We need an in-line plasma cleaner for lead frame strips, for packaging houses that clean just before die or wire bonding. It has to work from magazine to magazine: untreated strips in at one end, cleaned ones back into magazines at the other. I expect 40 machines a year. The strip we start with is 250 x 70 x 0.2 mm, up to 100 g, in magazines of 260 x 76 x 150 mm with 20 slots at 6 mm, up to 5 kg full. The strip track must adjust to widths from 30 to 90 mm. Change parts at the magazine end are fine for that.

Each strip needs 15 s of argon or oxygen plasma at 15 to 130 Pa, and the customers want 500 strips an hour. Nothing may touch a strip more than 6 mm in from its long edges, though you may push on its ends. A strip that sticks must never be pushed with more than 5 N, because bent frames are scrap. Whatever holds it in the plasma has to stay under 90 °C.

The machine gets a floor space of 2.4 x 1.4 m and 2.3 m of height including the signal light, and the floor takes 900 kg. People load it standing, so magazine shelves belong between 950 and 1,450 mm from the floor. On site there is three-phase 220 V at 20 A, compressed air at 5 bar, both process gases at 1.5 bar, nitrogen, and cooling water at 18 to 25 °C. If someone opens a door during production, the drives and the plasma must go dead.

## Design

**How many strips share one plasma**

500 strips an hour is one every 7.2 s, and each needs 15 s of plasma, so several must be treated together. Around the 15 s I plan about 5 s to pump down, 2 s for the gas to settle, 2 s to vent, 1.6 s for opening and closing, and 4 s to swap strips. That makes about 30 s. Four strips at a time give 4 x 3600 / 30 = 480 an hour at best, which is too few. Five give 600 before magazine changes. I take five lanes at 110 mm pitch.

The chamber is then 340 x 580 mm inside and 60 mm high, or 11.8 litres. A dry pump of 110 m³/h (30.6 l/s) needs 11.8 / 30.6 x ln(101,000 / 13) = 3.5 s in theory. I allow 5 s for the losses in the 40 mm line.

**Getting strips over a sealing rim**

All five lanes must open at once. A slot valve on each side would be over half a metre wide, with two long seals beside the strips. A lid that rises 120 mm needs one seal and also opens the chamber for cleaning.

The rim is then in the way. The chamber rails end 155 mm from the middle and the outer wall stands at 200 mm, so fixed conveyors would leave at least 45 mm to jump. The rail lead-ins catch a strip that hangs 1.5 mm low, and a curled strip end can hang lower. So the conveyor and the outgoing carrier both slide 78 mm over the open rim, up to a locked stop screw, and leave a 3 mm gap. Two finger bars on one carriage push treated strips out and fresh ones in during a single stroke.

The lid is milled from wrought 6061, because a casting's pores would leak. The seal encloses about 370 x 610 mm, so the atmosphere presses with 0.101 x 225,000 = 22.7 kN. The roof is 23 mm at its thinnest. As a simply supported plate it sees about 12 MPa, at most three times that at the gas inlet's hole, against a yield of 240 MPa, and bends 0.15 mm. The 5.33 mm cord in a groove 4 mm deep is squeezed by 25%. Lid, beams and rods weigh about 40 kg, and two 40 mm cylinders lift with 2 x 628 = 1,256 N at 5 bar, three times the weight. Pilot check valves hold the lid if the air fails, and a screw-in strut props it for service.

**Plasma and heat**

The strips lie on grooved rails on a 300 x 552 mm electrode, fed with up to 1,000 W at 13.56 MHz. An earthed tray 2 mm away keeps the plasma off its back. In vacuum the electrode can hardly lose heat, so two alumina blocks of 60 x 160 mm between soft pads join it to the base. Two pads of 0.8 mm and 10.4 mm of alumina conduct about 20 W/K for the pair. With half the RF power in the electrode it runs 500 / 20 = 25 K above the base. A copper water tube is bedded under the base, and a thermostat there trips at 50 °C.

**One magazine for five lanes**

Five magazines side by side would put 25 kg on the lift at each end and need five strip pushers there. One elevator per end that also traverses across the lanes does the same work with two screw axes and one pusher. At the load end a blade pushes a strip on to belts. At the unload end a claw pushes one into the magazine. The claw travels 345 mm at 150 mm/s, so out and back takes 4.6 s, and five lanes take about 25 s. This runs while the chamber works.

A 20-slot magazine lasts four cycles. Changing it costs roughly 10 s, or 2.5 s a cycle, which brings the planned output to about 550 an hour.

Full and empty magazines need separate shelves. One behind the other they would add 268 mm to a depth of 1,250 mm and break the 1,400 mm limit. I stack them, at 1,085 and 1,315 mm from the floor.

The lift's 400 W servo gives 2π x 0.9 x 1.27 / 0.01 = 718 N through a 10 mm lead screw, against less than 10 kg moved. A ball screw runs back under load, so this motor has a brake.

**Pushing gently**

A 10 mm cylinder at 2 bar pushes with 16 N, three times what is allowed. So the slider draws its arm only through a magnet that lets go at 4 N, and a sensor reports an arm left behind. Shock absorbers of 5 mm stroke brake from 150 mm/s at 0.15² / (2 x 0.005) = 2.3 m/s². Friction on a strip gives about 2.9 m/s² at a coefficient of 0.3, so the strip doesn't coast on while the coefficient stays above 2.3 / 9.8 = 0.23. That is to be measured on real strips; below it the throttles must be set slower.

The transfer servo could push with 360 N at its rated torque. Its fingers are therefore spring leaves 0.2 mm thick, and a flag on each should break a light beam at about 2 N.

The conveyor belts are 3 mm cords just inside the lane walls. Each wall has a lip over the strip's edge, so that the strip can't buckle upwards.

**Deck, frame and skin**

Chamber, lid lift and strip handling all stand on one plate, so their rails are set from its holes. In aluminium tooling plate, 2,060 x 1,096 x 20 mm weighs about 122 kg before its openings. In steel it would be 354 kg, and the machine would pass 1,000 kg.

The plate lies on three pads on a frame of 40 x 40 x 3 mm steel tube. The pads are milled level after welding and stress relief, because a weldment is never flat enough. At 40 machines a year no metal part earns a mould or press tool:

- Tubes are sawn, and those that take screws are drilled and tapped in a jig.
- Doors and panels are 1.5 mm steel, laser cut and folded, with 20 mm flanges for stiffness.
- Most brackets and plates are milled 6061, anodised outside the vacuum and bare inside it.
- Lane rails are milled 304, which stands wear and oxygen plasma.

Profile rails, ball screws, servos, cylinders, valves, pump, generator and matching network are bought.

**Order of assembly**

The frame is welded, coated and put on its feet. The gas plate, electrical plate and generator go in, and the deck slides in from the end. The chamber base is built on the bench with its electrode and lowered on. Conveyor, carrier and transfer follow, then the lid, then elevators and shelves aligned outward from the chamber rails. The pump and vacuum line come next, then most of the wiring, then panels and doors with their leads, and the roof.

**Check against the brief**

- 500 strips an hour: probably missed as drawn, to be timed. The plan gives about 550 with a 2 s vent, but at 0.5 bar the 4 mm nitrogen hose needs nearer 7 s, which leaves about 480. An 8 mm bore from inlet to vent valve has four times the area and needs 7 / 4 = 1.8 s, but the relief valve must pass that flow too. Loading opens a door and stops the machine; three magazines leave 60 x (7.2 - 6.55) = 39 s for it, to be timed as well.
- 15 s at 15 to 130 Pa: pump-down to be tested. The pressure is met by the sum of flows. Nothing throttles the pump, so with 100 cm³/min the chamber would settle at roughly 10 Pa. At 130 Pa the pump draws at most 130 x 0.0306 = 3.98 Pa m³/s, which is 3.98 / 101,000 x 60,000,000 = 2,360 cm³/min, and each flow controller passes 3,000. For 15 Pa it takes 150 to 270, at least 5% of that range.
- Strip and magazine: met; the lane is 70.6 mm wide for a strip of 70 mm, the 20 slots take 19 x 6 = 114 mm of the lift's 260 mm, and its 718 N carry the 5 kg.
- Widths of 30 to 90 mm: met for the lanes. At 90 mm the walls of neighbouring lanes stand 10.4 mm apart. Blade, claw and magazine feed need change parts, which aren't drawn yet.
- Contact within 6 mm: met. The belt is the worst place, at 4.9 mm when its cord lies against the inner side of its channel.
- 5 N on a stuck strip: missed at the first blow as drawn, otherwise to be tested. At blade and claw the magnet's rated 4 N limits the steady push, but the arm's own momentum at 150 mm/s adds to the first blow. With the magnet still pulling, only 1 of the 5 N is sure to be left to stop its 0.4 kg. That takes up to 0.4 x 0.15² / (2 x 1) = 0.0045 m, which rigid tips don't give, so both need sprung ones. The fingers signal at 2 N, but the carriage still has to stop from 500 mm/s before the leaves reach 5 N. I must work out that distance before release, and slow the push if the leaves can't bend so far.
- Under 90 °C: about 75 °C by estimate for the electrode with the base at its 50 °C trip, to be tested. The lane rails run hotter, across a dry joint in vacuum. That rise is still to be worked out; above 15 K they need a heat-conducting foil underneath.
- Floor space and height: met, at 2,170 mm over the feet, 1,250 mm from emergency stop to isolator knob, and 2,080 mm over the signal tower.
- 900 kg: 810 kg by estimate, to be weighed.
- Shelf heights: met, at 1,085 and 1,315 mm.
- Supply: 5 kW against 1.73 x 220 x 20 = 7.6 kVA in all, enough down to a power factor of 5 / 7.6 = 0.66. Generator and servo drives share one phase, so its current is to be added up and tested against the 20 A; if it is higher, some of the drives must move to the generator's other phase. Air at 5 bar lifts the lid, as shown above. Water at 25 °C should keep the base below 25 + 15 = 40 °C, under its trip. The flow controllers' data sheet must confirm their range at 1.5 bar.
- Doors: switches on the catches drop servo torque, generator supply and valve air, except in keyed set-up mode. In that mode drives may move only slowly, air only one movement at a time, and both only while one hand holds the blue enabling button on the console and the other touches the move on the screen, so that neither is in the machine. The screen begins 43 mm above the button, which one hand could span. So the moves must be shown only in the top left 100 x 100 mm of the screen, at least (180² + 219²)^0.5 = 283 mm from the button. The generator gets its supply back with the drives, so its RF enable must stay off. To be tested on the first machine.

I accept some weak spots. A magazine lasts only about two minutes and the upper shelf holds three, so someone must attend every few minutes, which I still have to put to the buyer. Lane widths are set by hand with screws. The gap pads and seals need changing yearly. The throttles of blade and claw must stay locked at 150 mm/s, or strips will coast.

The model that follows doesn't yet have the wider nitrogen line with a relief valve to match, or the sprung tips. For the line I still have to work out the thicker hose's way through the ducts, and choose a relief valve that passes 11.8 / 1.8 = 6.6 l/s before the lid lifts. For the tips I need a spring preloaded to push with just under 5 N over at least 4.5 mm, in a blade thin enough for the magazine and in a claw that swings. I won't release it for building until both are in.

design.py (build123d, millimetres) builds the pieces and their assembly, and ends with product, the parts list, where each made piece names the folder of its shop programs. Its other words: bodies: what moves as one, the first standing still; joins: how the copies of a body hold; joints: a tree, each at 0 in the pose drawn; flexible: thin and springy; stops: copies that meet at the end of a range; couples: gears, screws, belts and cables; followers: pushed along until they touch; order: each copy with the way it comes from, and how far; show: about six seconds of the product at work; prop: only held or worked on; yearly: how many are made in a year; spec: the ratings, loads, sizes and flows of such a product; drives: what moves each axis; tools: tool points with their payload; harnesses: wires and cables with their ends, holds and runs, cut to length. Part 1 of 10:

FILE: design.py
"""In-line strip plasma cleaner: five lanes, magazine to magazine, strips flowing toward +x."""

import math
from collections import defaultdict, namedtuple
from contextlib import contextmanager
from itertools import accumulate, cycle, product as every

from build123d import *


X, Y, Z, ORIGIN = Vector(1, 0, 0), Vector(0, 1, 0), Vector(0, 0, 1), (0, 0, 0)
CUT = Mode.SUBTRACT


def pair(half, about=0):
    """The two values that lie half to either side of about."""
    return (about - half, about + half)


def row(count, pitch, about=0):
    return tuple(about + (k - (count - 1) / 2) * pitch for k in range(count))


def grid(xs, ys, zs):
    """Every point with one of these x, y and z."""
    return list(every(*(v if isinstance(v, (tuple, list)) else (v,) for v in (xs, ys, zs))))


def polar(radius, angle):
    return (radius * math.cos(math.radians(angle)), radius * math.sin(math.radians(angle)))


def bolt_circle(d, count, z, start=45):
    return [(*polar(d / 2, start + 360 * k / count), z) for k in range(count)]


# ======================================== Sizes ========================================

# Metric screws, by thread
PITCH = {3: 0.5, 4: 0.7, 5: 0.8, 6: 1, 8: 1.25, 10: 1.5, 12: 1.75, 16: 2}
CLEARANCE = {3: 3.4, 4: 4.5, 5: 5.5, 6: 6.6, 8: 9, 10: 11}
COUNTERBORE = {3: 6.5, 4: 8, 5: 10, 6: 11, 8: 15, 10: 18}
HEAD_SUNK = 0.5  # a cap screw's head below the face
NUTS = {4: (7, 3.2), 5: (8, 4.7), 8: (13, 6.8)}  # ISO 4032: across flats, height
FLANGE_NUT_D, FLANGE_NUT_H = 17.9, 8  # ISO 4161 M8
COUNTERSINK_D = 6.72  # ISO 10642 M3
DISC_SPRING_T, DISC_SPRING_H = 0.9, 1  # DIN 2093 A 16, as fitted; 1.25 high when free
PARALLEL_KEYS, PARALLEL_KEY_L = {10: (3, 1.8, 1.4), 14: (5, 3, 2.3)}, 12  # DIN 6885 A, by shaft: side, depth in the shaft and in the hub
BEARING_PRESS, DOWEL_PRESS, COLLAR_PRESS = 0.008, 0.02, 0.06  # interference
LEAD_IN = 0.5  # chamfer of bores and shaft ends
RELIEF = {6: (4.6, 1.5), 10: (7.8, 3)}  # diameter and width of the groove where a thread meets its shoulder
DRAWN_COLLAR = 1.4  # height of a tapped collar in sheet
KEY = {3: 2.5, 4: 3, 5: 4, 6: 5, 8: 6, 10: 8}
TIE_HOLE, LUG_T, STUD_FLANGE = 4.5, 1, 1  # hole for a cable tie, thickness of a ring terminal, flange of a weld stud

# Frame
LENGTH, DEPTH, HEIGHT = 2120, 1180, 1750
TUBE, TUBE_R = 40, 4
TUBE_WALL, WELD_VENT = 3, 3
SILL_Z, WAIST_Z, END_WAIST_Z, HEAD_Z = 105, 985, 925, HEIGHT - TUBE  # undersides of the rails
POST_X, POST_Y = (LENGTH - TUBE) / 2, (DEPTH - TUBE) / 2
INNER_X, INNER_Y = LENGTH / 2 - TUBE, DEPTH / 2 - TUBE
UPPER_MULLIONS, LOWER_MULLIONS = (-510, 585), (-770, -120, 530)
PLUG_FLANGE, PLUG_SPIGOT = 10, 20
FOOT_D, FOOT_H, FOOT_SOLE, MIDDLE_FOOT_X = 90, 45, 5, 152
FOOT_BUSH_D = 25
CASTOR_XS, CASTOR_Y = row(3, 880), 545
CASTOR_H, CASTOR_PLATE, CASTOR_TRAIL, WHEEL_D, WHEEL_W = 103, 5, 22, 75, 50
CASTOR_HOLE_X, CASTOR_HOLE_Y = 36, 35
CASTOR_PAD = (100, 60, 10)
FLOOR_T = 2
FLOOR_Z = SILL_Z + TUBE + FLOOR_T
DECK_X, DECK_Y, DECK_T = 1030, 548, 20  # half length, half depth and thickness
DECK_Z = END_WAIST_Z + TUBE + DECK_T
DECK_PAD_W, DECK_PAD_T, DECK_SCREW_YS = 30, 10, (-520, -100, 520)
ROOF_INSET, ROOF_SCREW_XS = 12, row(5, 470)

# Doors and panels
SHEET, BEND_R, DOOR_DEPTH = 1.5, 1.5, 20
DOOR_GAP = 3
DOOR_PLAY = 0.5  # along the pivots, at each end
DOOR_SPLIT_X = 5  # between the chamber door and the control door
DOOR_SWING, NAMEPLATE_SWING = 126.5, 120  # until the skin or the nameplate meets the post
PIVOT_IN, PIVOT_DEPTH, BUSH_D = 15, 10, 8  # from the hinge edge and from the face
CATCH_IN, CATCH_DEPTH, CATCH_HOLES, CATCH_H, CATCH_FOOT = 42, 30, 52, 18, 4  # from the free edge and from the face
CATCH_L, CATCH_BACK, CATCH_SWITCH_W, CATCH_POLE_W = 66, 8, 24, 36
STRIKE_W, STRIKE_H, STRIKE_DEPTH = 40, 18, 24  # the tab that a catch pulls on
PANEL_SCREW_IN = 40
PANEL_LUG, PANEL_LUG_SCREW = (10, 14), 15  # thickness, height of the arm, and the screw's distance from the rail
PULL_W, PULL_H, PULL_IN, PULL_RIM = 48, 112, 57, 4
PANE_T, PANE_LAP = 5, 22  # bonded behind the skin with structural tape
FRONT_WINDOW_H = 380
WINDOWS = {"Load": (200, FRONT_WINDOW_H), "Chamber": (240, FRONT_WINDOW_H), "Unload": (155, FRONT_WINDOW_H), "End": (230, 485)}
NAMEPLATE, NAMEPLATE_Z = (352, 92, 2), 1638
SCREEN, SCREEN_AT = (314, 276), (322, 1517)
MONITOR, MONITOR_SCREW_YS, MONITOR_SCREW_Z = (350, 304, 42), pair(110), -27
BUTTON_Z, BUTTON_HOLE = 1336, 22.3  # IEC 60947-5-1 panel hole
BUTTON_CAP_D, BUTTON_FLOOR, KEY_BARREL_D = 23, 2, 14
BUTTON_STROKE, STOP_STROKE, STOP_STEM_D, ISOLATOR_SHAFT_D = 3, 5, 18, 12
BUTTONS = {"Key switch": 224, "Reset button": 286, "Stop button": 338, "Start button": 390, "Power button": 481, "Enabling button": 445}
FLAP_OPENING, FLAP_AT = (444, 180), (315, 1207)
FLAP_LIP = (76, 10)
FLAP_STOP_R, FLAP_STOP_ANGLE, QUADRANT_T = 55, 22, 2
CONSOLE_DEPTH, CONSOLE_SCREW_X, GROMMET_HOLE, GROMMET_BORE = 90, 150, 25, 17
CONSOLE_GROMMET_AT, MONITOR_BAY, OPERATOR_DEPTH, KEYBOARD_TIE = (-FLAP_OPENING[0] / 2 - SHEET, 40, -24), (70, 80, 18), 42, (-115, -30)
STOP_AT, STOP_SHROUD_D, STOP_SHROUD_H = (657, 915), 88, 32
FAN, FAN_T, FAN_HOLES, FAN_BORE = 120, 38, 105, 115
FAN_HUB_D, FAN_STATOR_D, FAN_STRUT_T, FAN_GRILLE_T, FAN_GRILLE_PITCH = 50, 30, 4, 1.5, 8
FAN_TORQUES, FAN_RPM = (0.015, 0.03), 2800
FAN_AT = {"Front fan door": (-440, 811), "Rear fan door": (440, 699)}
TOWER_AT, TOWER_D, TOWER_H, TOWER_LENS_H, TOWER_LENS_ZS = (-975, -500), 56, 328, 54, row(3, 66, 231)
TOWER_CORE_D = 48
VENT_SLOT, VENT_PITCH = (60, 6), (75, 14)

# A leaf fills an opening of the frame. Across is measured to the right, seen from outside; hinge is -1 left, 1 right, 0 screwed.
Leaf = namedtuple("Leaf", "piece side across heights hinge")
UPPER, LOWER = (WAIST_Z + TUBE, HEAD_Z), (SILL_Z + TUBE, WAIST_Z)
END_UPPER, END_LOWER = (END_WAIST_Z + TUBE, HEAD_Z), (SILL_Z + TUBE, END_WAIST_Z)


def bays(mullions):
    posts = sorted((-POST_X, *mullions, POST_X))
    return [(a + TUBE / 2, b - TUBE / 2) for a, b in zip(posts, posts[1:])]


def halves(bay, split):
    return (bay[0], split + DOOR_GAP / 2), (split - DOOR_GAP / 2, bay[1])


FRONT_UPPER, FRONT_LOWER = bays(UPPER_MULLIONS), bays(LOWER_MULLIONS)
REAR_UPPER, REAR_LOWER = bays([-x for x in UPPER_MULLIONS]), bays([-x for x in LOWER_MULLIONS])
FRONT_PAIR, REAR_PAIR, END_PAIR = halves(FRONT_UPPER[1], DOOR_SPLIT_X), halves(REAR_UPPER[1], sum(REAR_UPPER[1]) / 2), halves(pair(INNER_Y), 0)
LEAVES = {
    "narrow panel": Leaf("Narrow panel", "front", FRONT_LOWER[0], LOWER, 0),
    "load door": Leaf("Load door", "front", FRONT_UPPER[0], UPPER, -1),
    "chamber door": Leaf("Chamber door", "front", FRONT_PAIR[0], UPPER, -1),
    "control door": Leaf("Control door", "front", FRONT_PAIR[1], UPPER, 1),
    "unload door": Leaf("Unload door", "front", FRONT_UPPER[2], UPPER, 1),
    "generator door": Leaf("Lower door", "front", FRONT_LOWER[1], LOWER, -1),
    "pump door": Leaf("Lower door", "front", FRONT_LOWER[2], LOWER, 1),
    "stop door": Leaf("Stop door", "front", FRONT_LOWER[3], LOWER, -1),
    "right front door": Leaf("End door", "right", END_PAIR[0], END_UPPER, -1),
    "right rear door": Leaf("End door", "right", END_PAIR[1], END_UPPER, 1),
    "front fan door": Leaf("Front fan door", "right", END_PAIR[0], END_LOWER, -1),
    "rear fan door": Leaf("Rear fan door", "right", END_PAIR[1], END_LOWER, 1),
    "left rear door": Leaf("End door", "left", END_PAIR[0], END_UPPER, -1),
    "left front door": Leaf("End door", "left", END_PAIR[1], END_UPPER, 1),
    "rear gas door": Leaf("Gas door", "left", END_PAIR[0], END_LOWER, -1),
    "front gas door": Leaf("Gas door", "left", END_PAIR[1], END_LOWER, 1),
    "unload panel": Leaf("Unload panel", "rear", REAR_UPPER[0], UPPER, 0),
    "right service door": Leaf("Service door", "rear", REAR_PAIR[0], UPPER, -1),
    "left service door": Leaf("Service door", "rear", REAR_PAIR[1], UPPER, 1),
    "load panel": Leaf("Load panel", "rear", REAR_UPPER[2], UPPER, 0),
    "mains panel": Leaf("Mains panel", "rear", REAR_LOWER[0], LOWER, 0),
    "exhaust panel": Leaf("Exhaust panel", "rear", REAR_LOWER[1], LOWER, 0),
    "vent panel": Leaf("Vent panel", "rear", REAR_LOWER[2], LOWER, 0),
    "inlet panel": Leaf("Inlet panel", "rear", REAR_LOWER[3], LOWER, 0),
}

# Strips and magazines. From here on, heights are above the deck unless said.
TRACK = 215  # underside of a strip
LANES, LANE_PITCH = 5, 110
LANE_YS = row(LANES, LANE_PITCH)
STRIP_L, STRIP_W, STRIP_T, STRIP_PLAY = 250, 70, 0.2, 0.3
LANE_HALF = STRIP_W / 2 + STRIP_PLAY
MAGAZINE_L, MAGAZINE_W, MAGAZINE_H = 260, 76, 150
STRIP_KG, MAGAZINE_KG = 0.1, 5  # rated
SLOT_COUNT, SLOT_PITCH, FIRST_SLOT, SLOT_AT_TRACK = 20, 6, 18, 3
LEDGE_H, LEDGE_W, LANE_RAIL_H, LANE_WALL, LANE_FOOT, LANE_FOOT_T, LANE_SCREW = 8, 3, 12, 4.5, 12.5, 3, 8.5
LANE_GROOVE = 2.5
LANE_FLARE, LANE_FLARE_L = 1.5, 8  # at a rail's ends the wall opens and the ledge falls by so much, over this length
LANE_SCREW_YS = [y for lane in LANE_YS for y in pair(LANE_HALF - LANE_SCREW, lane)]
CROSS_BAR_XS, CHAMBER_RAIL_SCREW_XS = pair(100), (-100, 125)  # a rail that is turned round meets the other two T-slots
T_SLOT_XS = sorted(x for screw_x in CHAMBER_RAIL_SCREW_XS for x in pair(screw_x))
T_NECK, T_HEAD, NUT_BAR = (3.4, 2.5), (8, 3.2), (7.5, 3)  # width and depth

# Chamber, with heights from the top of its base
CHAMBER_X, CHAMBER_Y = 40, 30
CHAMBER_HALF, CHAMBER_WALL, CHAMBER_R, CHAMBER_H = (200, 320), 30, 20, 60
BASE_T, LID_H = 30, 90
ELECTRODE_HALF, ELECTRODE_GAP, ELECTRODE_T, CHAMBER_RAIL_HALF = (150, 276), 12, 12, 155
ELECTRODE_SCREW_SEAT, ELECTRODE_SCREW_HOLE = (11, 3.5), 6  # the holes leave room for the electrode to grow when hot
DARK_SPACE, DARK_SHIELD_T, DARK_SHIELD_SCREWS = 2, 2.5, (pair(100), row(3, 240))  # too narrow a gap for a plasma to burn in
DARK_SHIELD_Z = ELECTRODE_GAP - DARK_SPACE - DARK_SHIELD_T
GASKET_IN, GASKET_R = 5, 25  # the RF gasket lies outside the seal
BASE_TOP = TRACK - LEDGE_H - ELECTRODE_T - ELECTRODE_GAP
SEAL_IN, SEAL_R, SEAL_CORD, DOVETAIL_W, DOVETAIL_DEPTH = 15, 35, 5.33, 9.5, 4  # 60 degree dovetail
DOVETAIL_ENTRY, DOVETAIL_ENTRY_D = (0, CHAMBER_HALF[1] - SEAL_IN - 2, 0), 10
GAS_THREAD = (9.73, 0.907)  # G1/8, ISO 228
FACE_CORD, FACE_GROOVE = 2.5, (3.4, 1.9)  # ISO 3601-2 face seal
STUD_RING, INSULATOR_RING, PORT_RING, VIEWPORT_RING = 12, 30, 48, 34  # bores of the O-rings
FEEDTHROUGHS, INSULATOR_D, INSULATOR_BORE, COLLAR_T, STRAP_T = (60, 1.5 * LANE_PITCH), 42, 24, 10, 1.5
INSULATOR_H, INSULATOR_STEM, COLLAR_D = ELECTRODE_GAP - 0.5, 24, 36
RF_STUD_L, RF_STUD_NECK, RF_STUD_THREAD, RF_STUD_HEAD, RF_STUD_FLATS = 73, 30, 24, (24, 5), 21
STRAP_Z = -BASE_T - COLLAR_T - DISC_SPRING_H - FLANGE_NUT_H
SHIELD_HALF, SHIELD_DEPTH, SHIELD_SCREWS = (105, 195), 45, (115, 140)
PILLARS, PILLAR_D, PILLAR_STUD, PILLAR_SPIGOT = (130, 260), 40, 16, (20, 3)  # the spigots locate the chamber in the deck
PORT_FLANGE, PORT_T, PORT_BOLTS, PORT_SOCKET, SCREEN_SCREW_Y = 84, 10, 68, 5, 27
SHOWER_T, PLENUM_DEPTH, SHOWER_HOLES = 4, 3, (8, 14, 36)  # count along x and y, and pitch
SHOWER_SCREWS = (pair(160), row(3, 260))
VIEWPORT_X, VIEWPORT_Z, VIEWPORT_D, VIEWPORT_GLASS, VIEWPORT_BOLTS = -110, 42, 30, (46, 5), 58
VIEWPORT_RING_T, CUSHION_T, CUSHION_SQUEEZED = 10, 1.5, 1.2
THERMOSTAT_AT, THERMOSTAT_H = (180, -112), 14
BRIDGE_HALF, BRIDGE_R, GAP_PAD_T, GAP_PAD_SQUEEZED = (30, 80), 4, 1, 0.8  # two alumina blocks between soft pads lead 20 W/K from the electrode to the base
BRIDGE_T, BRIDGE_YS = ELECTRODE_GAP - 2 * GAP_PAD_SQUEEZED, pair(FEEDTHROUGHS[1])
COOLING_TUBE, COOLING_GROOVE, COOLING_BEND_R, COOLING_TAIL = (7.94, 0.8), 8, 24, 60  # copper tube 5/16 inch and its wall
COOLING_HALF, COOLING_END_Y, COOLING_MOUTH = (160, 295), 200, (10, 8.5)  # the groove runs round the pillars, under the base
COOLING_END_XS = (COOLING_HALF[0], COOLING_HALF[0] + 24)
WATER_BAR, UNION_L, UNION_SOCKET, WATER_PORT_XS, WATER_PORT_Z = 3, 36, 16, pair(22, CHAMBER_X + sum(COOLING_END_XS) / 2), 650  # the ports' height is from the floor
MATCH_HALF, MATCH_YS, MATCH_SCREW_X, MATCH_SCREW_YS = 105, (-225, -55), 116, (-210, -70)
MATCH_PLAY, MATCH_NOTCH_YS, CONTACT_GAP = 2, (-184, -104), 3  # in the deck's window, and under the RF shield
MATCH_TOP = BASE_TOP - BASE_T - SHIELD_DEPTH - CONTACT_GAP

# Lid lift
LID_TRAVEL, LID_STROKE = 120, 125  # the lid seats before the pistons do
LIFT_YS, GUIDE_X = (-365, 485), 120  # from the chamber's middle
BEAM_W, BEAM_H, BEAM_SCREW_Y, YOKE_W, YOKE_T = 25, 40, 305, 40, 20
SHAFT_D, GUIDE_ROD_L = 20, 380
SHAFT_BORE = SHAFT_D + 0.05  # the shafts are bought ground to size
BALL_BUSH_D, BALL_BUSH_L, BALL_BUSH_FLANGE, BALL_BUSH_HOLES = 32, 80, 8, 43
LID_CYLINDER_HOLES, LID_CYLINDER_NOSE, LID_CYLINDER_L, LID_CYLINDER_CAP = 38, 30, 105 + LID_STROKE, 33  # ISO 15552, bore 40
LID_CYLINDER_PORTS = grid(59, 0, (-LID_CYLINDER_CAP / 2 - 4, LID_CYLINDER_CAP / 2 - LID_CYLINDER_L))
PUSH_ROD_Z = LID_CYLINDER_NOSE + LID_STROKE - LID_TRAVEL - DECK_T
YOKE_Z = BASE_TOP + LID_H - YOKE_T
STRUT_PARKED, STRUT_IN_USE = (-80, -480, 0), (-GUIDE_X / 2, LIFT_YS[0], 0)  # tapped holes in the deck
STRUT_D, STRUT_L, STRUT_THREAD = 20, YOKE_Z + LID_TRAVEL - 20, 16

# Profile rails of size 20, and ball screws 16 x 10 on supports of size 12
RAIL_PITCH, RAIL_H, RAIL_SINK, BLOCK_H, BLOCK_HOLES = 60, 17.5, 8.5, 30, (18, 16)
BLOCK_HALF, BLOCK_STEEL_HALF = 38.75, 25.25  # with and without the end caps
RAIL_HALF_W, SETTING_PIN = 10, 10
SLIDE_T = 16  # saddles and transfer carriage
SLIDE_TOP = BLOCK_H + SLIDE_T
SCREW_D, SCREW_LEAD, SCREW_AXIS, NUT_D, NUT_L, NUT_FLANGE, NUT_BOLTS = 16, 10, 25, 28, 57, 10, 38
JOURNAL_L, DRIVE_END_L, BEARING_PAIR_L = 36, 15, 29
SUPPORT_HOLE_Y, FIXED_HOLES, FIXED_FACE, FREE_FACE = 23, (-22, -9), -3, -6  # along the screw, from the ends of its thread
BUFFER_T, NUT_BRACKET_L, NUT_BRACKET_REACH, NUT_BRACKET_SCREWS = 10, 40, 35, (11, 47)
SUPPORT_FOOT, FREE_HOLE, FLANGED_SUPPORT_T, SUPPORT_PILOT = 35, FREE_FACE + 10, 8, 36
NUT_BRACKET_TOP, MOTOR_PLATE_EAR = SLIDE_TOP + 12, 20
PULLEY_HUB, FEED_FACE, LIFT_FACE = 7, 7, 10
NUT_START = FIXED_FACE + BUFFER_T
BRACKET_START = NUT_START + NUT_FLANGE + NUT_BRACKET_L / 2
SCREW_SPARE = NUT_START + NUT_L + BUFFER_T - FREE_FACE  # thread beyond the travel
MOTOR_FACE, MOTOR_PLATE_T, MOTOR_PLATE_SCREW_Y = -95, 12, 44
SERVO_SPIGOT, SERVO_BOLTS, SERVO_FLANGE_T = 50, 70, 7.5  # 60 mm servo flange
SERVO_L, LIFT_SERVO_L, SERVO_SOCKETS, SERVO_SOCKET_Y = 80, 136, (42, 14), 39  # power and encoder socket, from the motor's tail
COUPLING_X = MOTOR_FACE + 17
SERVO_TORQUES, LIFT_SERVO_TORQUES, STEPPER_TORQUES, SCREW_EFFICIENCY = (0.64, 1.9), (1.27, 3.8), (0.17, 0.4), 0.9  # rated and peak, N m
LIMIT_OFFSET, LIMIT_FACE = 16.5, 3.6  # limit sensors look up at the blocks, beside the rail
OVERTRAVEL = 6  # from each end of a screw's working travel to its buffer
LIMIT_AHEAD = BLOCK_STEEL_HALF + 4  # a block's steel comes to the sensor's rim at the end of the working travel

# Air slides
AIR_BAR = (5, 6)  # working and highest pressure
STRIP_BAR = (2, 2.5)  # the same behind the regulators of ejector and reloader
STRIP_SPEED, THROTTLE_L, ABSORBER_AT = 150, 24, (-14, 24)  # throttled so far that a shock absorber brakes more gently than a strip's own friction
GUIDED_HALF, GUIDED_L, GUIDED_TOP, GUIDED_HOLES, GUIDED_STROKE, GUIDED_PORTS = (41.5, 18), 57, 73, (15.5, 38), 20, (10, 46)
GUIDED_DOWEL, GUIDED_DOWEL_X, GUIDED_DOWEL_IN = (4, 16), 36, 5  # diameter and length, place, and reach into the cylinder
RODLESS_HALF_W, RODLESS_CAP, RODLESS_H, RODLESS_SLIDER, RODLESS_TOP, RODLESS_TAPS = 25, 30, 34, 50, 30, 10
RODLESS_BORE, PUSHER_BORE = 10, 16  # a cylinder is higher by what its bore is larger
PUSHER_RISE = PUSHER_BORE - RODLESS_BORE
RODLESS_PORTS = pair(7, RODLESS_H / 2)  # piped to both end caps; the spare pair comes plugged
RODLESS_END = RODLESS_CAP + RODLESS_SLIDER / 2  # from the end of the body to the slider's middle

# Conveyor and carrier, with x toward the chamber
CARRIER_X, CARRIER_HALF, ADVANCE_STROKE, DOCK_GAP = 408, 172, 80, 3  # a locked screw ends the travel so far from the chamber rails, before the piston seats
CARRIER_TRAVEL = CARRIER_X - CARRIER_HALF - CHAMBER_RAIL_HALF - DOCK_GAP
CARRIER_PLATE, CARRIER_RAIL_Y, CARRIER_RAIL_L, SIDE_T, SIDE_SCREW_X = (80, 300, 12), 200, 160, 10, 55
SIDE_Y, SIDE_Z = CARRIER_PLATE[1] - SIDE_T, BLOCK_H + CARRIER_PLATE[2]
CROSS_BAR_W, CROSS_BAR_H, CROSS_BAR_SCREW = 20, 12, 6
NOSE_X, NOSE_T, NOSE_EAR, NOSE_SCREW_Y, ADVANCE_AXIS, LUG_X, LUG_SCREW_Y = 42, 12, 10, 18, 14, 74, 11
LUG_HALF, NOSE_NUT, DOCK_AXIS, DOCK_SCREW_L, DOCK_REACH = 6, (22, 5), 23, 35, 8
DOCK_X = LUG_X + LUG_HALF + CARRIER_TRAVEL + DOCK_REACH
ADVANCE_NOSE, ADVANCE_CAP, ADVANCE_PISTON = 22, 18, 20  # ISO 6432, bore 16
BELT_CORD, ROLLER_D, ROLLER_X, ROLLER_END, ROLLER_FLAT, ROLLER_BEARING_D = 3, 20, 159, 21, 0.5, 16
BELT_CHANNEL, BELT_LIP, BELT_BED_HALF = BELT_CORD + 0.4, (1.6, 1.5), ROLLER_X - ROLLER_D / 2 - 2
CONVEYOR_LIP, ROLLER_NECK = 1.5, (14, 14)  # a lip keeps the strip from buckling; diameter and width of the necks that the fingers pass through
ROLLER_Z = TRACK - BELT_CORD - ROLLER_D / 2
FEED_CENTRES, FEED_ANGLE, FEED_PULLEY_D = 59, -60, 12.22  # GT2 belt of 158 on two pulleys of 20 teeth
FEED_MOTOR_X, FEED_MOTOR_Z = -ROLLER_X + polar(FEED_CENTRES, FEED_ANGLE)[0], ROLLER_Z + polar(FEED_CENTRES, FEED_ANGLE)[1]
STEPPER_HOLES = 31  # NEMA 17
FEED_ADJUST = (-3.5, 1.5)  # the motor slides in to take the belt, and out to tension it
SENSOR_BAR_X, SENSOR_BAR_Z, SENSOR_BAR_T, INFRARED_GRIP, SENSOR_L = 70, 178, 10, 9, 40
SENSOR_BAR_SLOT = (-78, -10)  # on the carrier the bar is set under the noses of the strips
CONVEYOR_TIE, CONVEYOR_LOOP = (78, 8 - SIDE_Y, 116), 270
ADVANCE_PORTS = grid(10, 0, (-ADVANCE_CAP / 2, -1.5 * ADVANCE_CAP - ADVANCE_STROKE - ADVANCE_PISTON))

# Transfer, from the chamber's middle
TRANSFER_TRAVEL, FINGER_XS = 440, (-560, -240)  # faces of the parked finger bars
TRANSFER_Y, TRANSFER_HALF_W, TRANSFER_RAIL_L, TRANSFER_BLOCK_X, TRANSFER_NUT_X = 345, 25, 730, 100, 40
FINGER_BAR_T, FINGER_BAR_H, FINGER_BAR_Z, FINGER_DIP, COMB_T = 12, 25, 245, 2, 0.2
FINGER_LIFT_Y, JAM_LUG_YS, JAM_LUG_W, JAM_BEAM_DROP, COMB_SCREW_Z = 367, (-256, 300), 12, 16, 8
FINGER_W, JAM_FLAG_H, JAM_FLAG_GAP = 10, 5, 1  # a flag ends this far ahead of the middle of the 1 mm beam
COMB_HALF, COMB_SPINE, LEAF_W, LEAF_SET = LANE_YS[-1] + 12, 16, 20, 7  # a leaf is bent so many degrees further than it sits
BACKING_T, BACKING_RELIEF, BACKING_DROP, BACKING_TOE = 3, 1.2, FINGER_BAR_Z - TRACK - 5, 2
POST_T, POST_SCREW_Y, FINGER_TIE_Y = 12, 14, FINGER_LIFT_Y + 30
TRANSFER_X = sum(FINGER_XS) / 2 - FINGER_BAR_T / 2
TRANSFER_HALF_L = (FINGER_XS[1] - FINGER_XS[0]) / 2 - GUIDED_HALF[1]
FINGER_LIFT_Z = FINGER_BAR_Z - GUIDED_TOP
TRAY_XS, TRAY_YS, TRAY_Z, TRAY_SCREW_XS, TRAY_SCREW_Y = (-430, -130), (385, 440, 459), 62, (-400, -190), 451
TRANSFER_CHAIN_Y, TOW_SCREW_YS, TOW_SCREW_Z, TOW_LIP, TOW_TIES = 410, (378, 398), 177, (52, 20), grid((25, -112, 112), 35, 0)
TOW_HALF = TRANSFER_HALF_L - POST_T

# Drag chains: inside and outside height and width, bend radius, link pitch, distance between the screws of the moving end
Chain = namedtuple("Chain", "inside outside r pitch screws")
SMALL_CHAIN, LARGE_CHAIN = Chain((15, 30), (19, 41), 38, 26, 28), Chain((18, 37), (23, 48), 63, 31, 62)
CHAIN_END_L, CHAIN_END_WEB, CHAIN_END_LAP, CHAIN_END_PLAY, CHAIN_END_BOSS = 26, 0.8, 12, 0.2, 4
CHAIN_SPARE, CHAIN_HOLES, CHAIN_FOOT, CHAIN_TIE = 20, (-13, 10.5), 2, 38  # the bundle is tied this far behind each end
TOW_UNDER, TOW_BAR_UNDER = (z + 2 * chain.r + chain.outside[0] + CHAIN_END_WEB + CHAIN_END_PLAY for z, chain in ((TRAY_Z, SMALL_CHAIN), (0, LARGE_CHAIN)))

# Magazine stations: -1 loads, 1 unloads. An elevator's y is taken from the face that the magazine lies against.
STATIONS, STATION_X = {-1: "load", 1: "unload"}, 715
SHELF_YS, SHELF_T, SUPPLY_Z, DISCHARGE_Z = (-545, -270), 10, 100, 330
TRAVERSE_TRAVEL, TRAVERSE_RAIL_L, TRAVERSE_BLOCK_YS, TRAVERSE_NUT_Y = 580, 760, (-10, 76), 20
TRAVERSE_RAIL_Y = SHELF_YS[1] + (TRAVERSE_TRAVEL + sum(TRAVERSE_BLOCK_YS)) / 2
ELEVATOR_Y = CHAMBER_Y + LANE_YS[0] + MAGAZINE_W / 2
ELEVATOR_HALF, SADDLE_FRONT, BACK_YS, COLUMN_H, BACK_SCREW_X = 90, -35, (112, 127), 385, 60
LIFT_SHAFT_X, LIFT_SHAFT_Y, SHAFT_SEAT, SHAFT_BUFFER_T = 60, 76, 3, 15
TOP_PLATE_T, TOP_PLATE_FRONT, LIFT_PLATE_T, LIFT_PLATE_BACK, LOCATING_T = 20, 50, 15, 106, 10
FOOT_BEARING_D, FOOT_BEARING_W = 26, 8  # bearing 6000
FOOT_SEAT = (FOOT_BEARING_D + 0.02, FOOT_BEARING_W + 1)  # the outer ring slides, so that only the top support locates the screw
COLUMN_TOP = SLIDE_TOP + COLUMN_H
FORK_Z = TRACK - FIRST_SLOT - SLOT_AT_TRACK * SLOT_PITCH
FORK_LIMITS = (SLIDE_TOP + SHAFT_BUFFER_T + LIFT_PLATE_T, COLUMN_TOP - SHAFT_BUFFER_T - BALL_BUSH_L)
TINE_XS, TINE_L, LOCATING_SCREW_X, MAGAZINE_SENSOR_Z, HOME_SENSOR_Z = (30, 80), 65, 60, 25, 70
HOME_FLAG_T, HOME_FLAG_SCREW_X, HOME_GAP = 2, 14, 0.8
HOME_SENSOR_Y = LIFT_PLATE_BACK + HOME_FLAG_T + HOME_GAP
GAP_SENSOR_AT, GAP_BRACKET_T = ((STATION_X - CARRIER_X - CARRIER_HALF + MAGAZINE_L / 2) / 2, -10), 6  # between magazine and lane rails
CLAMP_TRAVEL, CLAMP_PAD_T, CLAMP_PLATE_T = 15, 3, 8
CLAMP_CYLINDER_Z = MAGAZINE_H + CLAMP_PAD_T - GUIDED_TOP - GUIDED_STROKE + CLAMP_TRAVEL
LIFT_CENTRES, LIFT_PULLEY_D, FLANGED_SUPPORT_BOLTS = 127.5, 37.06, 44  # HTD 5M belt of 375 on two pulleys of 24 teeth
LIFT_KEY_Z = JOURNAL_L - TOP_PLATE_T + PARALLEL_KEY_L / 2 + 1  # the middle of both pulleys' keys, over the top plate
TENSION_SCREWS, TENSION_PLATE_T, GUARD_SCREWS = (78, 18), 6, (20, 120)
GUARD_XS, GUARD_BACK, GUARD_H, GUARD_SKIRT = (-32, LIFT_CENTRES + 30), 109, 42, 14
ELEVATOR_CHAIN_X, ELEVATOR_CHAIN_Y, TOW_BAR_T, TOW_BAR_SCREW_XS, TOW_BAR_SCREW_Z = 215, 32, 2, (20, 60), 168
TOW_BAR_BACK, TOW_ARM_W, TOWED_TIE_Y, MAST_TIE = 188, 76, 150, (70, 258)
FLANGE_TIE_Z, FLANGE_TIES = 175, {-1: {-110: X, 0: X}, 1: {110: (Z - X).normalized()}}  # x of each tie, and the way of the bundle there
COLUMN_TIE, FORK_TIE, LOCATING_HALF, FORK_LOOP = (ELEVATOR_HALF - 8, 275), (96, 60), 110, 332
EJECTOR_STROKE, RELOADER_STROKE, PUSHER_STROKE = 200, 345, 160
SLIDE_BEAM_Z, SLIDE_BEAM_T, SLIDE_BEAM_SCREW_X, SLIDER_END_X = 231, 16, 45, -97
ARM_T, ARM_LEG_X, HANGER_HALF, HANGER_SCREW_Y = 8, -48, (10, 15), 9
SLIDE_BEAM_Y, ARM_Z = BACK_YS[1] + RODLESS_HALF_W, SLIDE_BEAM_Z + SLIDE_BEAM_T / 2 + RODLESS_TOP
MINI_RAIL, MINI_PITCH, MINI_SINK, MINI_SPARE = (15, 10), 40, 4.5, 50  # miniature rail of size 15: width and height, holes, length beyond the stroke
MINI_BLOCK, MINI_STEEL_L, MINI_UNDER, MINI_HOLES = (42, 32, 16), 27, 4, (10, 12.5)
ARM_BLOCK_X, ARM_RAIL_Y, ARM_SEAT_HALF, BEAM_FRONT = -28, -45, (15, 17), -57  # from the slider's middle
ARM_SEAT_T, ARM_SENSOR_FACE = RODLESS_TOP - MINI_BLOCK[2], MINI_UNDER - HOME_GAP
ARM_SENSOR_AT = (SLIDER_END_X + ARM_BLOCK_X + 9, ARM_RAIL_Y + 12.5)  # under the block's steel at the end of the stroke
MAGNET_D, MAGNET_L, MAGNET_PROUD, DRIVER_T = 8, 12, 1, 2  # the slider draws the arm by this magnet alone, and lets go of it at 4 N
MAGNET_FACE = ARM_BLOCK_X + ARM_SEAT_HALF[0] + MAGNET_PROUD
BLADE_T, BLADE_W, BLADE_GAP = 3, 12, 5
CLAW_PIVOT, CLAW_T, CLAW_HALF, CLAW_TOE, CLAW_RAISED, LIFTER_D, LIFTER_THREAD = 30, 3, 4, 22, 50, 8, 12
CLAW_BORE, CLAW_SLOT = 4.1, (CLAW_T + 0.4, 17)  # the hanger's slot: width, and height over the pivot
CLAW_REST = (CLAW_HALF + 1.5, 10)
LIFTER_DROP = TRACK + CLAW_PIVOT - SLIDE_BEAM_Z
LIFTER_X = SLIDER_END_X - RELOADER_STROKE + ARM_LEG_X + (polar(LIFTER_DROP, CLAW_RAISED)[1] - CLAW_HALF - LIFTER_D / 2) / polar(1, CLAW_RAISED)[0]

# Shelves, with x outward from the magazine's middle
SHELF_XS, SHELF_WALL_T, SHELF_WALL_END, SHELF_SCREW_YS = (-MAGAZINE_L / 2 - 1, 225), 10, -335, (-515, -365)
STOP_BAR_Y, STOP_BAR_Z = -533, DISCHARGE_Z + 45
FULL_SENSOR_AT, FULL_SENSOR_L, FULL_SENSOR_T, FULL_SENSOR_SCREWS = (-90, -439), 22, 4.5, (8, 17)  # covered once there is no room for one more magazine
FULL_LEAD_Y, FULL_LEAD_ZS, FULL_LEAD_HOLE = SHELF_WALL_END - 20, (50, 160, 270), 18  # mounts on the inner wall, and a hole that passes the plug
GUIDE_TAP_XS, GUIDE_SCREW_X, GUIDE_SCREW_YS, GUIDE_T = row(6, 30, 135), 150, (-490, -390), 2
PUSHER_Y = SHELF_YS[0] + RODLESS_END + PUSHER_STROKE / 2
PUSHER_BACK, PUSHER_FACE, PUSHER_FOOT, PUSHER_POST_H, PUSHER_SCREW_ZS = -25, -15, 12, 70, (32, 58)

# Vacuum line, with heights from the floor: ISO 2861 small flanges
SmallFlange = namedtuple("SmallFlange", "outside recess tube bore leg")
KF = {16: SmallFlange(30, 17.2, 20, 16, 40), 25: SmallFlange(40, 26.2, 28, 24, 50), 40: SmallFlange(55, 41.2, 44.45, 40.5, 65)}
KF_GAP, KF_CORD, KF_STUB, BRANCH_PLAY = 3.9, 5, 30, 0.05
MANIFOLD_L, MANIFOLD_BRANCH, PORT_TUBE_L = 100, 47.5, 170
AngleValve = namedtuple("AngleValve", "size body height piston lift")
ANGLE_VALVES = {"Isolation valve": AngleValve(40, 64, 211, 50, 15), "Vent valve": AngleValve(16, 33, 139, 25, 6)}
PUMP_HALF, PUMP_H, PUMP_FEET, PUMP_MOUNT_H, PUMP_INLET_X, PUMP_OUTLET = (280, 140), 330, (220, 160), 30, -35, (200, 100)
PUMP_FOOT_T, CASE_FLANGE = 8, 3
PUMP_BAY = FRONT_LOWER[2]
PUMP_X, PUMP_Z = CHAMBER_X + 2 * KF[40].leg + KF_GAP - PUMP_INLET_X, FLOOR_Z + PUMP_MOUNT_H
PORT_FACE_Z = DECK_Z + BASE_TOP - BASE_T - PORT_T + PORT_SOCKET - PORT_TUBE_L - KF_STUB
VALVE_FACE_Z = PORT_FACE_Z - MANIFOLD_L - 2 * KF_GAP
PUMP_HOSE_L = VALVE_FACE_Z - 2 * KF[40].leg - 2 * KF_GAP - PUMP_Z - PUMP_H - KF_STUB
EXHAUST_X, EXHAUST_Z, EXHAUST_HOSE_L, EXHAUST_BOLTS = PUMP_X + PUMP_OUTLET[0], PUMP_Z + PUMP_OUTLET[1], 350, 54
EXHAUST_REACH = DEPTH / 2 - CHAMBER_Y - PUMP_HALF[1] - KF_STUB - EXHAUST_HOSE_L - 2 * KF_GAP
EXHAUST_FLANGE_T, EXHAUST_SPIGOT = 6, (25, 32)  # the spigot takes the works' exhaust hose
EXHAUST_NECK = EXHAUST_REACH - SHEET - EXHAUST_FLANGE_T

# Generator stand, gas plate and electrical plate, with heights from the floor
STAND_X, STAND_Y, STAND_HALF, STAND_H, STAND_SCREWS, STAND_T = -445, -270, (260, 230), 300, (274, 180), 2
STAND_TIE_Z, STAND_TIE_XS = STAND_H - 20, {"Computer": -10, "Console": 25}  # where these harnesses are tied to its lug
STAND_LUG_Y, STAND_LUG_XS = STAND_HALF[1] + 2 * STAND_T, (STAND_TIE_XS["Computer"] - 16, STAND_TIE_XS["Console"] + 16)
GENERATOR, COMPUTER = (216, 210, 133), (130, 100, 80)  # half width, half depth and height
N_THREAD, N_JACK_L = (15.88, 1.058), 18  # type N jack, IEC 61169-16
GENERATOR_JACK, MATCH_JACK = Vector(-150, GENERATOR[1], 60), Vector(MATCH_HALF, -170, 70)
GAS_WALL_X, ELECTRIC_WALL_X, WALL_HALF, WALL_T, WALL_FLANGE, WALL_SCREW_YS = -850, 700, 520, 2, 28, pair(485)
WALL_SCREW_OUT = 17
WALL_SCREW_XS = (GAS_WALL_X - WALL_SCREW_OUT, ELECTRIC_WALL_X + WALL_SCREW_OUT)
FLOOR_VENT_X, VENT_UP = 860, 220
GAS_ZS, NITROGEN_Z, AIR_Z, GAS_AXIS, GAS_TUBE_D, GAS_BORE, GAS_SOCKET, GAS_BEND_R = (600, 500), 370, 260, 12.7, 6, 4, 12, 20
GAS_BAR, VENT_BAR = 1.5, 0.5
FLOW_CONTROLLER_U, GAS_VALVE_U, GAS_TEE_U = -380, -230, -117  # along the plate, toward the front
FLOW_CONTROLLER_HALF, GAS_VALVE_HALF, GAS_TEE_HALF, BULKHEAD_IN = 62, 38, 25, 30
FLOW_CONTROLLER_FEET, GAS_VALVE_FEET = [(-34.5, -9), (34.5, 9)], [(-9, -9), (9, 9)]
REGULATOR_U, REGULATOR_FEET, VALVE_BANK_AT, VALVE_BANK_FEET = -380, [(-32, -14), (32, 14)], (130, 610), [(-112, 0), (142, 0)]
VALVE_SOCKETS = grid((-90, 120), 0, 44)  # M23, 19 pins
# A process valve has a 3/2 pilot with one coil. A cylinder has a 5/3 valve with two, whose closed centre stops it where it is. The lid's valve,
# two stations wide, feeds both its cylinders and vents them in its centre, so that their pilot check valves shut
PROCESS_VALVES, REGULATED_VALVES = ("gas 1", "gas 2", "vent", "isolation"), ("ejector", "reloader")
VALVE_STATIONS = ("gas 1", "gas 2", "load pusher", "unload pusher", "carrier", "lid", "lid", "vent", "isolation", "reloader", "unload clamp",
                  "conveyor", "infeed fingers", "outfeed fingers", "ejector", "load clamp")
VALVES = {name: VALVE_STATIONS.index(name) for name in VALVE_STATIONS}
VALVE_PITCH, DUMP_VALVE_U, DUMP_VALVE_LEAD = 10, -250, (22, 35, 45)
VALVE_XS, VALVE_OUTLETS, REGULATOR_PORT = row(len(VALVE_STATIONS), VALVE_PITCH, 10), (8, 20), (38, 28)
AIR_UNITS = {"Nitrogen regulator": (REGULATOR_U, NITROGEN_Z), "Air regulator": (REGULATOR_U, AIR_Z), "Dump valve": (DUMP_VALVE_U, AIR_Z)}
AIR_TIES = dict.fromkeys(grid(-130, AIR_Z, 0), X) | dict.fromkeys(grid(-60, row(3, 100, 440), 0), Y)  # with the way of the hose
DIN_RAIL_ZS, DIN_RAIL_US, DIN_SCREW_U, DIN_H = (590, 370, 180), (-320, 220), 260, 7.5  # EN 60715 top-hat rail 35 x 7.5
DIN_END = 20
*DRIVE_US, STEPPER_DRIVE_U = row(6, 60, 80)
DRIVE_FEET, STEPPER_DRIVE_FEET, DRIVE_Z = [(0, -78), (0, 78)], [(0, -56), (0, 56)], 845  # over 40 of free air above and below each case
SERVO_DRIVE, STEPPER_DRIVE, DRIVE_SOCKETS = (40, 168, 170), (34, 124, 86), row(4, 14, 47)
POWER_SUPPLY, POWER_SUPPLY_U, POWER_SUPPLY_FEET = (85, 148, 128), -150, [(0, -68), (0, 68)]
MAINS_COVER, MAINS_COVER_AT, COVER_STANDOFF_H = (740, 308), (CHAMBER_Y, 306), 110
MAINS_COVER_FEET = list(every(pair(350), (-91, 104)))
FILTER_AT, FILTER_FEET, EARTH_BAR_AT, EARTH_BAR_FEET = (310, DIN_RAIL_ZS[1]), [(-52, 0), (52, 0)], (310, DIN_RAIL_ZS[2]), [(-72, 0), (72, 0)]
FILTER_HALF, FILTER_TERMINALS = 58, (12, 35)  # heights of the earth and of the line terminals
BOARD_AT, BOARD_HALF, BOARD_R, BOARD_T, STANDOFF_H = (310, 580), (55, 45), 3, 2, 35
INTERLOCKS = ("VACUUM_OK", "LID_SHUT", "AIR_OK", "GUARDS_OK")
CHANNEL_XS, SUPPLY_X, WAY, POLE = row(len(INTERLOCKS), 19, 10.5), -37, 5.08, 3.75  # relays, 24 V terminal, terminal pitch, half that of a relay's poles
BOARD_TERMINALS = {f"J{k}": (x, 1) for k, x in enumerate((SUPPLY_X, *CHANNEL_XS), 1)} | {"J6": (CHANNEL_XS[0] + POLE + WAY / 2, -1), "J7": (SUPPLY_X + WAY, -1), "J8": (29, -1)}  # x, and upper or lower edge
BOARD_FEET = list(every(pair(BOARD_HALF[0] - 5), pair(BOARD_HALF[1] - 5)))
ISOLATOR_AT, GLAND_AT, LINE_SOCKETS_AT = (-880, 840), (-880, 260), [(-940, 480), (-820, 480)]
MAINS_D, MAINS_CLAMP_ZS, CLAMP_REACH, CLAMP_BAND = 14, (525, 670), 17, (15, 1)  # the mains cable and its clamps, DIN 3016
JACKET_END, EARTH_SLACK = 30, 150  # beyond the last clamp; the earth core is the longest, and lets go last
CONSOLE_RISE = 60  # between the two holds of the console's bundle on the shelf wall
FLOOR_EARTH, DECK_EARTH, LID_EARTH, PANEL_EARTH = (800, 500), (800, 490), (30, 230), (-800, 760)
ISOLATOR_PITCH, EARTH_TERMINAL_XS = 16, (-26, -14)  # the ways for the supply's earth and for the lead to the earth bar

# Slotted ducts: three and two risers on the electrical plate, one on the gas plate, and two trunks of two under the deck
DUCT_L, DUCT_W, DUCT_H, DUCT_WALL, DUCT_SLOT, DUCT_PITCH, DUCT_RIM = 720, 60, 80, 2, 16, 20, 5
DUCT_ZS, RISER_Z, GAS_DUCT_Z = (700, 480, 260), 520, 720
FRONT, REAR = 0, 1
RISER_YS, TRUNK_YS = pair((DUCT_L + DUCT_W) / 2, CHAMBER_Y), pair(260, CHAMBER_Y)
TRUNK_X, TRUNK_TOP, TRUNK_SCREW_X = LOWER_MULLIONS[1], DECK_Z - DECK_T - DECK_PAD_T - TUBE, 10
SENSOR_BOXES = {"load": (-260, REAR), "transfer": (-640, REAR), "belts": (380, FRONT)}  # under the deck, each beside a trunk
(*BOX_PORT_XS, BOX_CABLE_X), BOX_H, BOX_TAB, BOX_FEET, BOX_FROM_TRUNK = row(9, DUCT_PITCH), 22, 3, [(-98, 0), (98, 0)], 60
WALL_WINDOW = (36, (800, 922))  # half width and heights of the windows in front of the trunks


# ======================================== Features ========================================


def facing(at=ORIGIN, z=Z, x=None):
    """The place at a point, with its z axis and, if it matters, its x axis."""
    return Plane(at, x_dir=x or (Y if abs(z.X) > 0.9 else X), z_dir=z).location


def plate(xs, ys, zs, r=0, mode=Mode.ADD):
    """A rectangle between these limits, with corners of radius r, extruded along z."""
    with BuildSketch(Plane.XY.offset(min(zs))) as outline:
        with Locations((sum(xs) / 2, sum(ys) / 2)):
            Rectangle(abs(xs[1] - xs[0]), abs(ys[1] - ys[0]))
        if r:
            fillet(outline.vertices(), r)
    extrude(outline.sketch, abs(zs[1] - zs[0]), dir=Z, mode=mode)

def sketch_of(corners, plane):
    """An outline of corners (u, v) or (u, v, radius)."""
    with BuildSketch(plane) as outline:
        Polygon(*[corner[:2] for corner in corners], align=None)
        for u, v, r in (corner for corner in corners if len(corner) == 3):
            fillet(outline.vertices().sort_by_distance((u, v, 0))[0], r)
    return outline.sketch


def prism(corners, along, limits, mode=Mode.ADD):
    """An outline, extruded along X (u, v = y, z), Y (x, z) or Z (x, y)."""
    plane = Plane.YZ if along == X else Plane.XZ if along == Y else Plane.XY
    extrude(sketch_of(corners, Plane(along * min(limits), plane.x_dir, plane.z_dir)), abs(limits[1] - limits[0]), dir=along, mode=mode)


def folded(path, t, along, limits, r=None):
    """Sheet of thickness t on the left of a path with square bends of inside radius r, or else t, extruded like a prism."""
    r = r or t
    points = [Vector(*p) for p in path]
    lefts = [Z.cross((b - a).normalized()) for a, b in zip(points, points[1:])]
    near, far = [path[0]], [tuple(points[0] + lefts[0] * t)[:2]]
    for point, before, after in zip(points[1:], lefts, lefts[1:]):
        turns_left = before.cross(after).Z > 0
        near.append((point.X, point.Y, r + t if turns_left else r))
        far.append((*tuple(point + (before + after) * t)[:2], r if turns_left else r + t))
    prism([*near, path[-1], tuple(points[-1] + lefts[-1] * t)[:2], *far[::-1]], along, limits)


def mirrored(half):
    """A symmetric outline from the corners of its right half."""
    return [*half, *[(-u, *rest) for u, *rest in half[::-1]]]


def turned(profile, place=Location(), mode=Mode.ADD):
    """An outline of (radius, z), revolved about the z axis of a place."""
    revolve(sketch_of(profile, Plane(place * Plane.XZ.location)), Axis.Z.located(place), mode=mode)


def rod(d, length, starts=(ORIGIN,), way=Z, mode=Mode.ADD):
    with Locations(*[facing(start, way) for start in starts]):
        Cylinder(d / 2, length, align=(Align.CENTER, Align.CENTER, Align.MIN), mode=mode)


def hexagon(flats, length, starts=(ORIGIN,), way=Z, mode=Mode.ADD):
    with BuildSketch(*[Plane(facing(start, way)) for start in starts]) as outline:
        RegularPolygon(flats / 2, 6, major_radius=False)
    extrude(outline.sketch, length, dir=way, mode=mode)


def drill(d, depth, mouths=(ORIGIN,), way=-Z):
    rod(d, depth, mouths, way, CUT)


def clear(m, depth, mouths, way=-Z):
    """Clearance holes for screws of thread m."""
    drill(CLEARANCE[m], depth, mouths, way)


def counterbore(m, depth, mouths, way=-Z):
    clear(m, depth, mouths, way)
    drill(COUNTERBORE[m], m + HEAD_SUNK, mouths, way)


def sunk(m, face=0):
    """The floor of the counterbore for a screw of thread m, under a face at this height."""
    return face - m - HEAD_SUNK


def tap(m, depth, mouths, way=-Z):
    """Threads right through, or in a bought part."""
    drill(m, depth, mouths, way)


def tap_blind(m, depth, mouths, way=-Z, pitch=None, spare=3):
    """Threads with the core hole drilled so many spare pitches deeper."""
    pitch = pitch or PITCH[m]
    drill(round(m - pitch + 0.01, 1), depth + spare * pitch, mouths, way)
    drill(m, depth, mouths, way)


def collars(m, t, mouths, way=-Z):
    """Threads in sheet, lengthened by a collar that is drawn out on the far side."""
    rod(m + t, t + DRAWN_COLLAR, mouths, way)
    tap(m, t + DRAWN_COLLAR, mouths, way)


def lead_in(d, mouths=(ORIGIN,), way=-Z, edge=LEAD_IN):
    for mouth in mouths:
        turned([(0, 0), (d / 2 + edge, 0), (d / 2, edge), (0, edge)], facing(mouth, way), CUT)


def seat_bore(d, depth, mouths=(ORIGIN,), way=-Z):
    """A bore that locates something, with its lead-in."""
    drill(d, depth, mouths, way)
    lead_in(d, mouths, way)


def stepped(start, *steps, edge=LEAD_IN):
    """A round bar along z, from steps of (diameter, length); its outside corners are chamfered."""
    profile, z, across = [(0, start)], start, [0, *(d for d, _ in steps), 0]
    for before, (d, length), after in zip(across, steps, across[2:]):
        profile += [(d / 2 - edge, z), (d / 2, z + edge)] if before < d else [(d / 2, z)]
        z += length
        profile += [(d / 2, z - edge), (d / 2 - edge, z)] if after < d else [(d / 2, z)]
    turned([*profile, (0, z)])


def thread_relief(m, shoulder, way=Z):
    d, width = RELIEF[m]
    turned([(d / 2, 0), (m / 2, 0), (m / 2, width), (d / 2, width)], facing((0, 0, shoulder), way), CUT)


def slots(length, width, depth, mouths, angle=0):
    """Round-ended slots, cut down from their mouths."""
    with BuildSketch(*[Plane(mouth) for mouth in mouths]) as outline:
        SlotOverall(length, width, rotation=angle)
    extrude(outline.sketch, depth, dir=-Z, mode=CUT)


def tie_holes(at, across, depth, way=-Z):
    """Two holes for a cable tie, that far to either side of a point."""
    drill(TIE_HOLE, depth, [Vector(at) - across, Vector(at) + across], way)


def sleeve(outside, bore, length):
    with BuildPart() as ring:
        rod(outside, length)
        drill(bore, length, way=Z)
    return ring.part


# ======================================== Standard parts ========================================


def shank(m, length):
    turned([(0, 0), (m / 2, 0), (m / 2, 0.6 * PITCH[m] - length), (m / 2 - 0.6 * PITCH[m], -length), (0, -length)])


def make_cap_screw(m, length):
    with BuildPart() as screw:
        rod(1.5 * m + 1, m)
        chamfer(screw.edges().sort_by(Axis.Z)[-1], m / 10)
        shank(m, length)
        hexagon(KEY[m], m / 2, [(0, 0, m)], -Z, CUT)
    return screw.part


def make_button_screw(m, length):
    head_r, head_h = (0.95 if m < 6 else 0.875) * m, 0.55 * m
    with BuildPart() as screw:
        turned([(0, 0), (head_r, 0), (head_r, 0.15 * head_h), (0.9 * head_r, 0.4 * head_h), (0.45 * head_r, head_h), (0, head_h)])
        shank(m, length)
        hexagon(0.6 * m, 0.3 * m, [(0, 0, head_h)], -Z, CUT)
    return screw.part


def make_vented_screw(m, length):
    """Bored through, so that no air is trapped under it in the vacuum."""
    with BuildPart() as screw:
        add(make_button_screw(m, length))
        drill(1, length + m, [(0, 0, m)])
    return screw.part


def make_countersunk_screw(length):
    with BuildPart() as screw:
        turned([(0, 0), (COUNTERSINK_D / 2, 0), (0, -COUNTERSINK_D / 2)])
        shank(3, length)
        hexagon(2, 1.1, way=-Z, mode=CUT)
    return screw.part


def make_vented_countersunk_screw():
    with BuildPart() as screw:
        add(make_countersunk_screw(16))
        drill(1, 16)
    return screw.part


def make_set_screw(m, length):
    with BuildPart() as screw:
        shank(m, length)
        hexagon(m / 2, m / 2, way=-Z, mode=CUT)
    return screw.part


def hex_nut(m, flats, height):
    with BuildPart() as nut:
        hexagon(flats, height)
        tap(m, height, [ORIGIN], Z)
    return nut.part


def make_nut(m):
    return hex_nut(m, *NUTS[m])


def make_flange_nut():
    with BuildPart() as nut:
        turned([(0, 0), (FLANGE_NUT_D / 2, 0), (FLANGE_NUT_D / 2, 1.2), (0, FLANGE_NUT_H / 2)])
        hexagon(NUTS[8][0], FLANGE_NUT_H)
        tap(8, FLANGE_NUT_H, [ORIGIN], Z)
    return nut.part
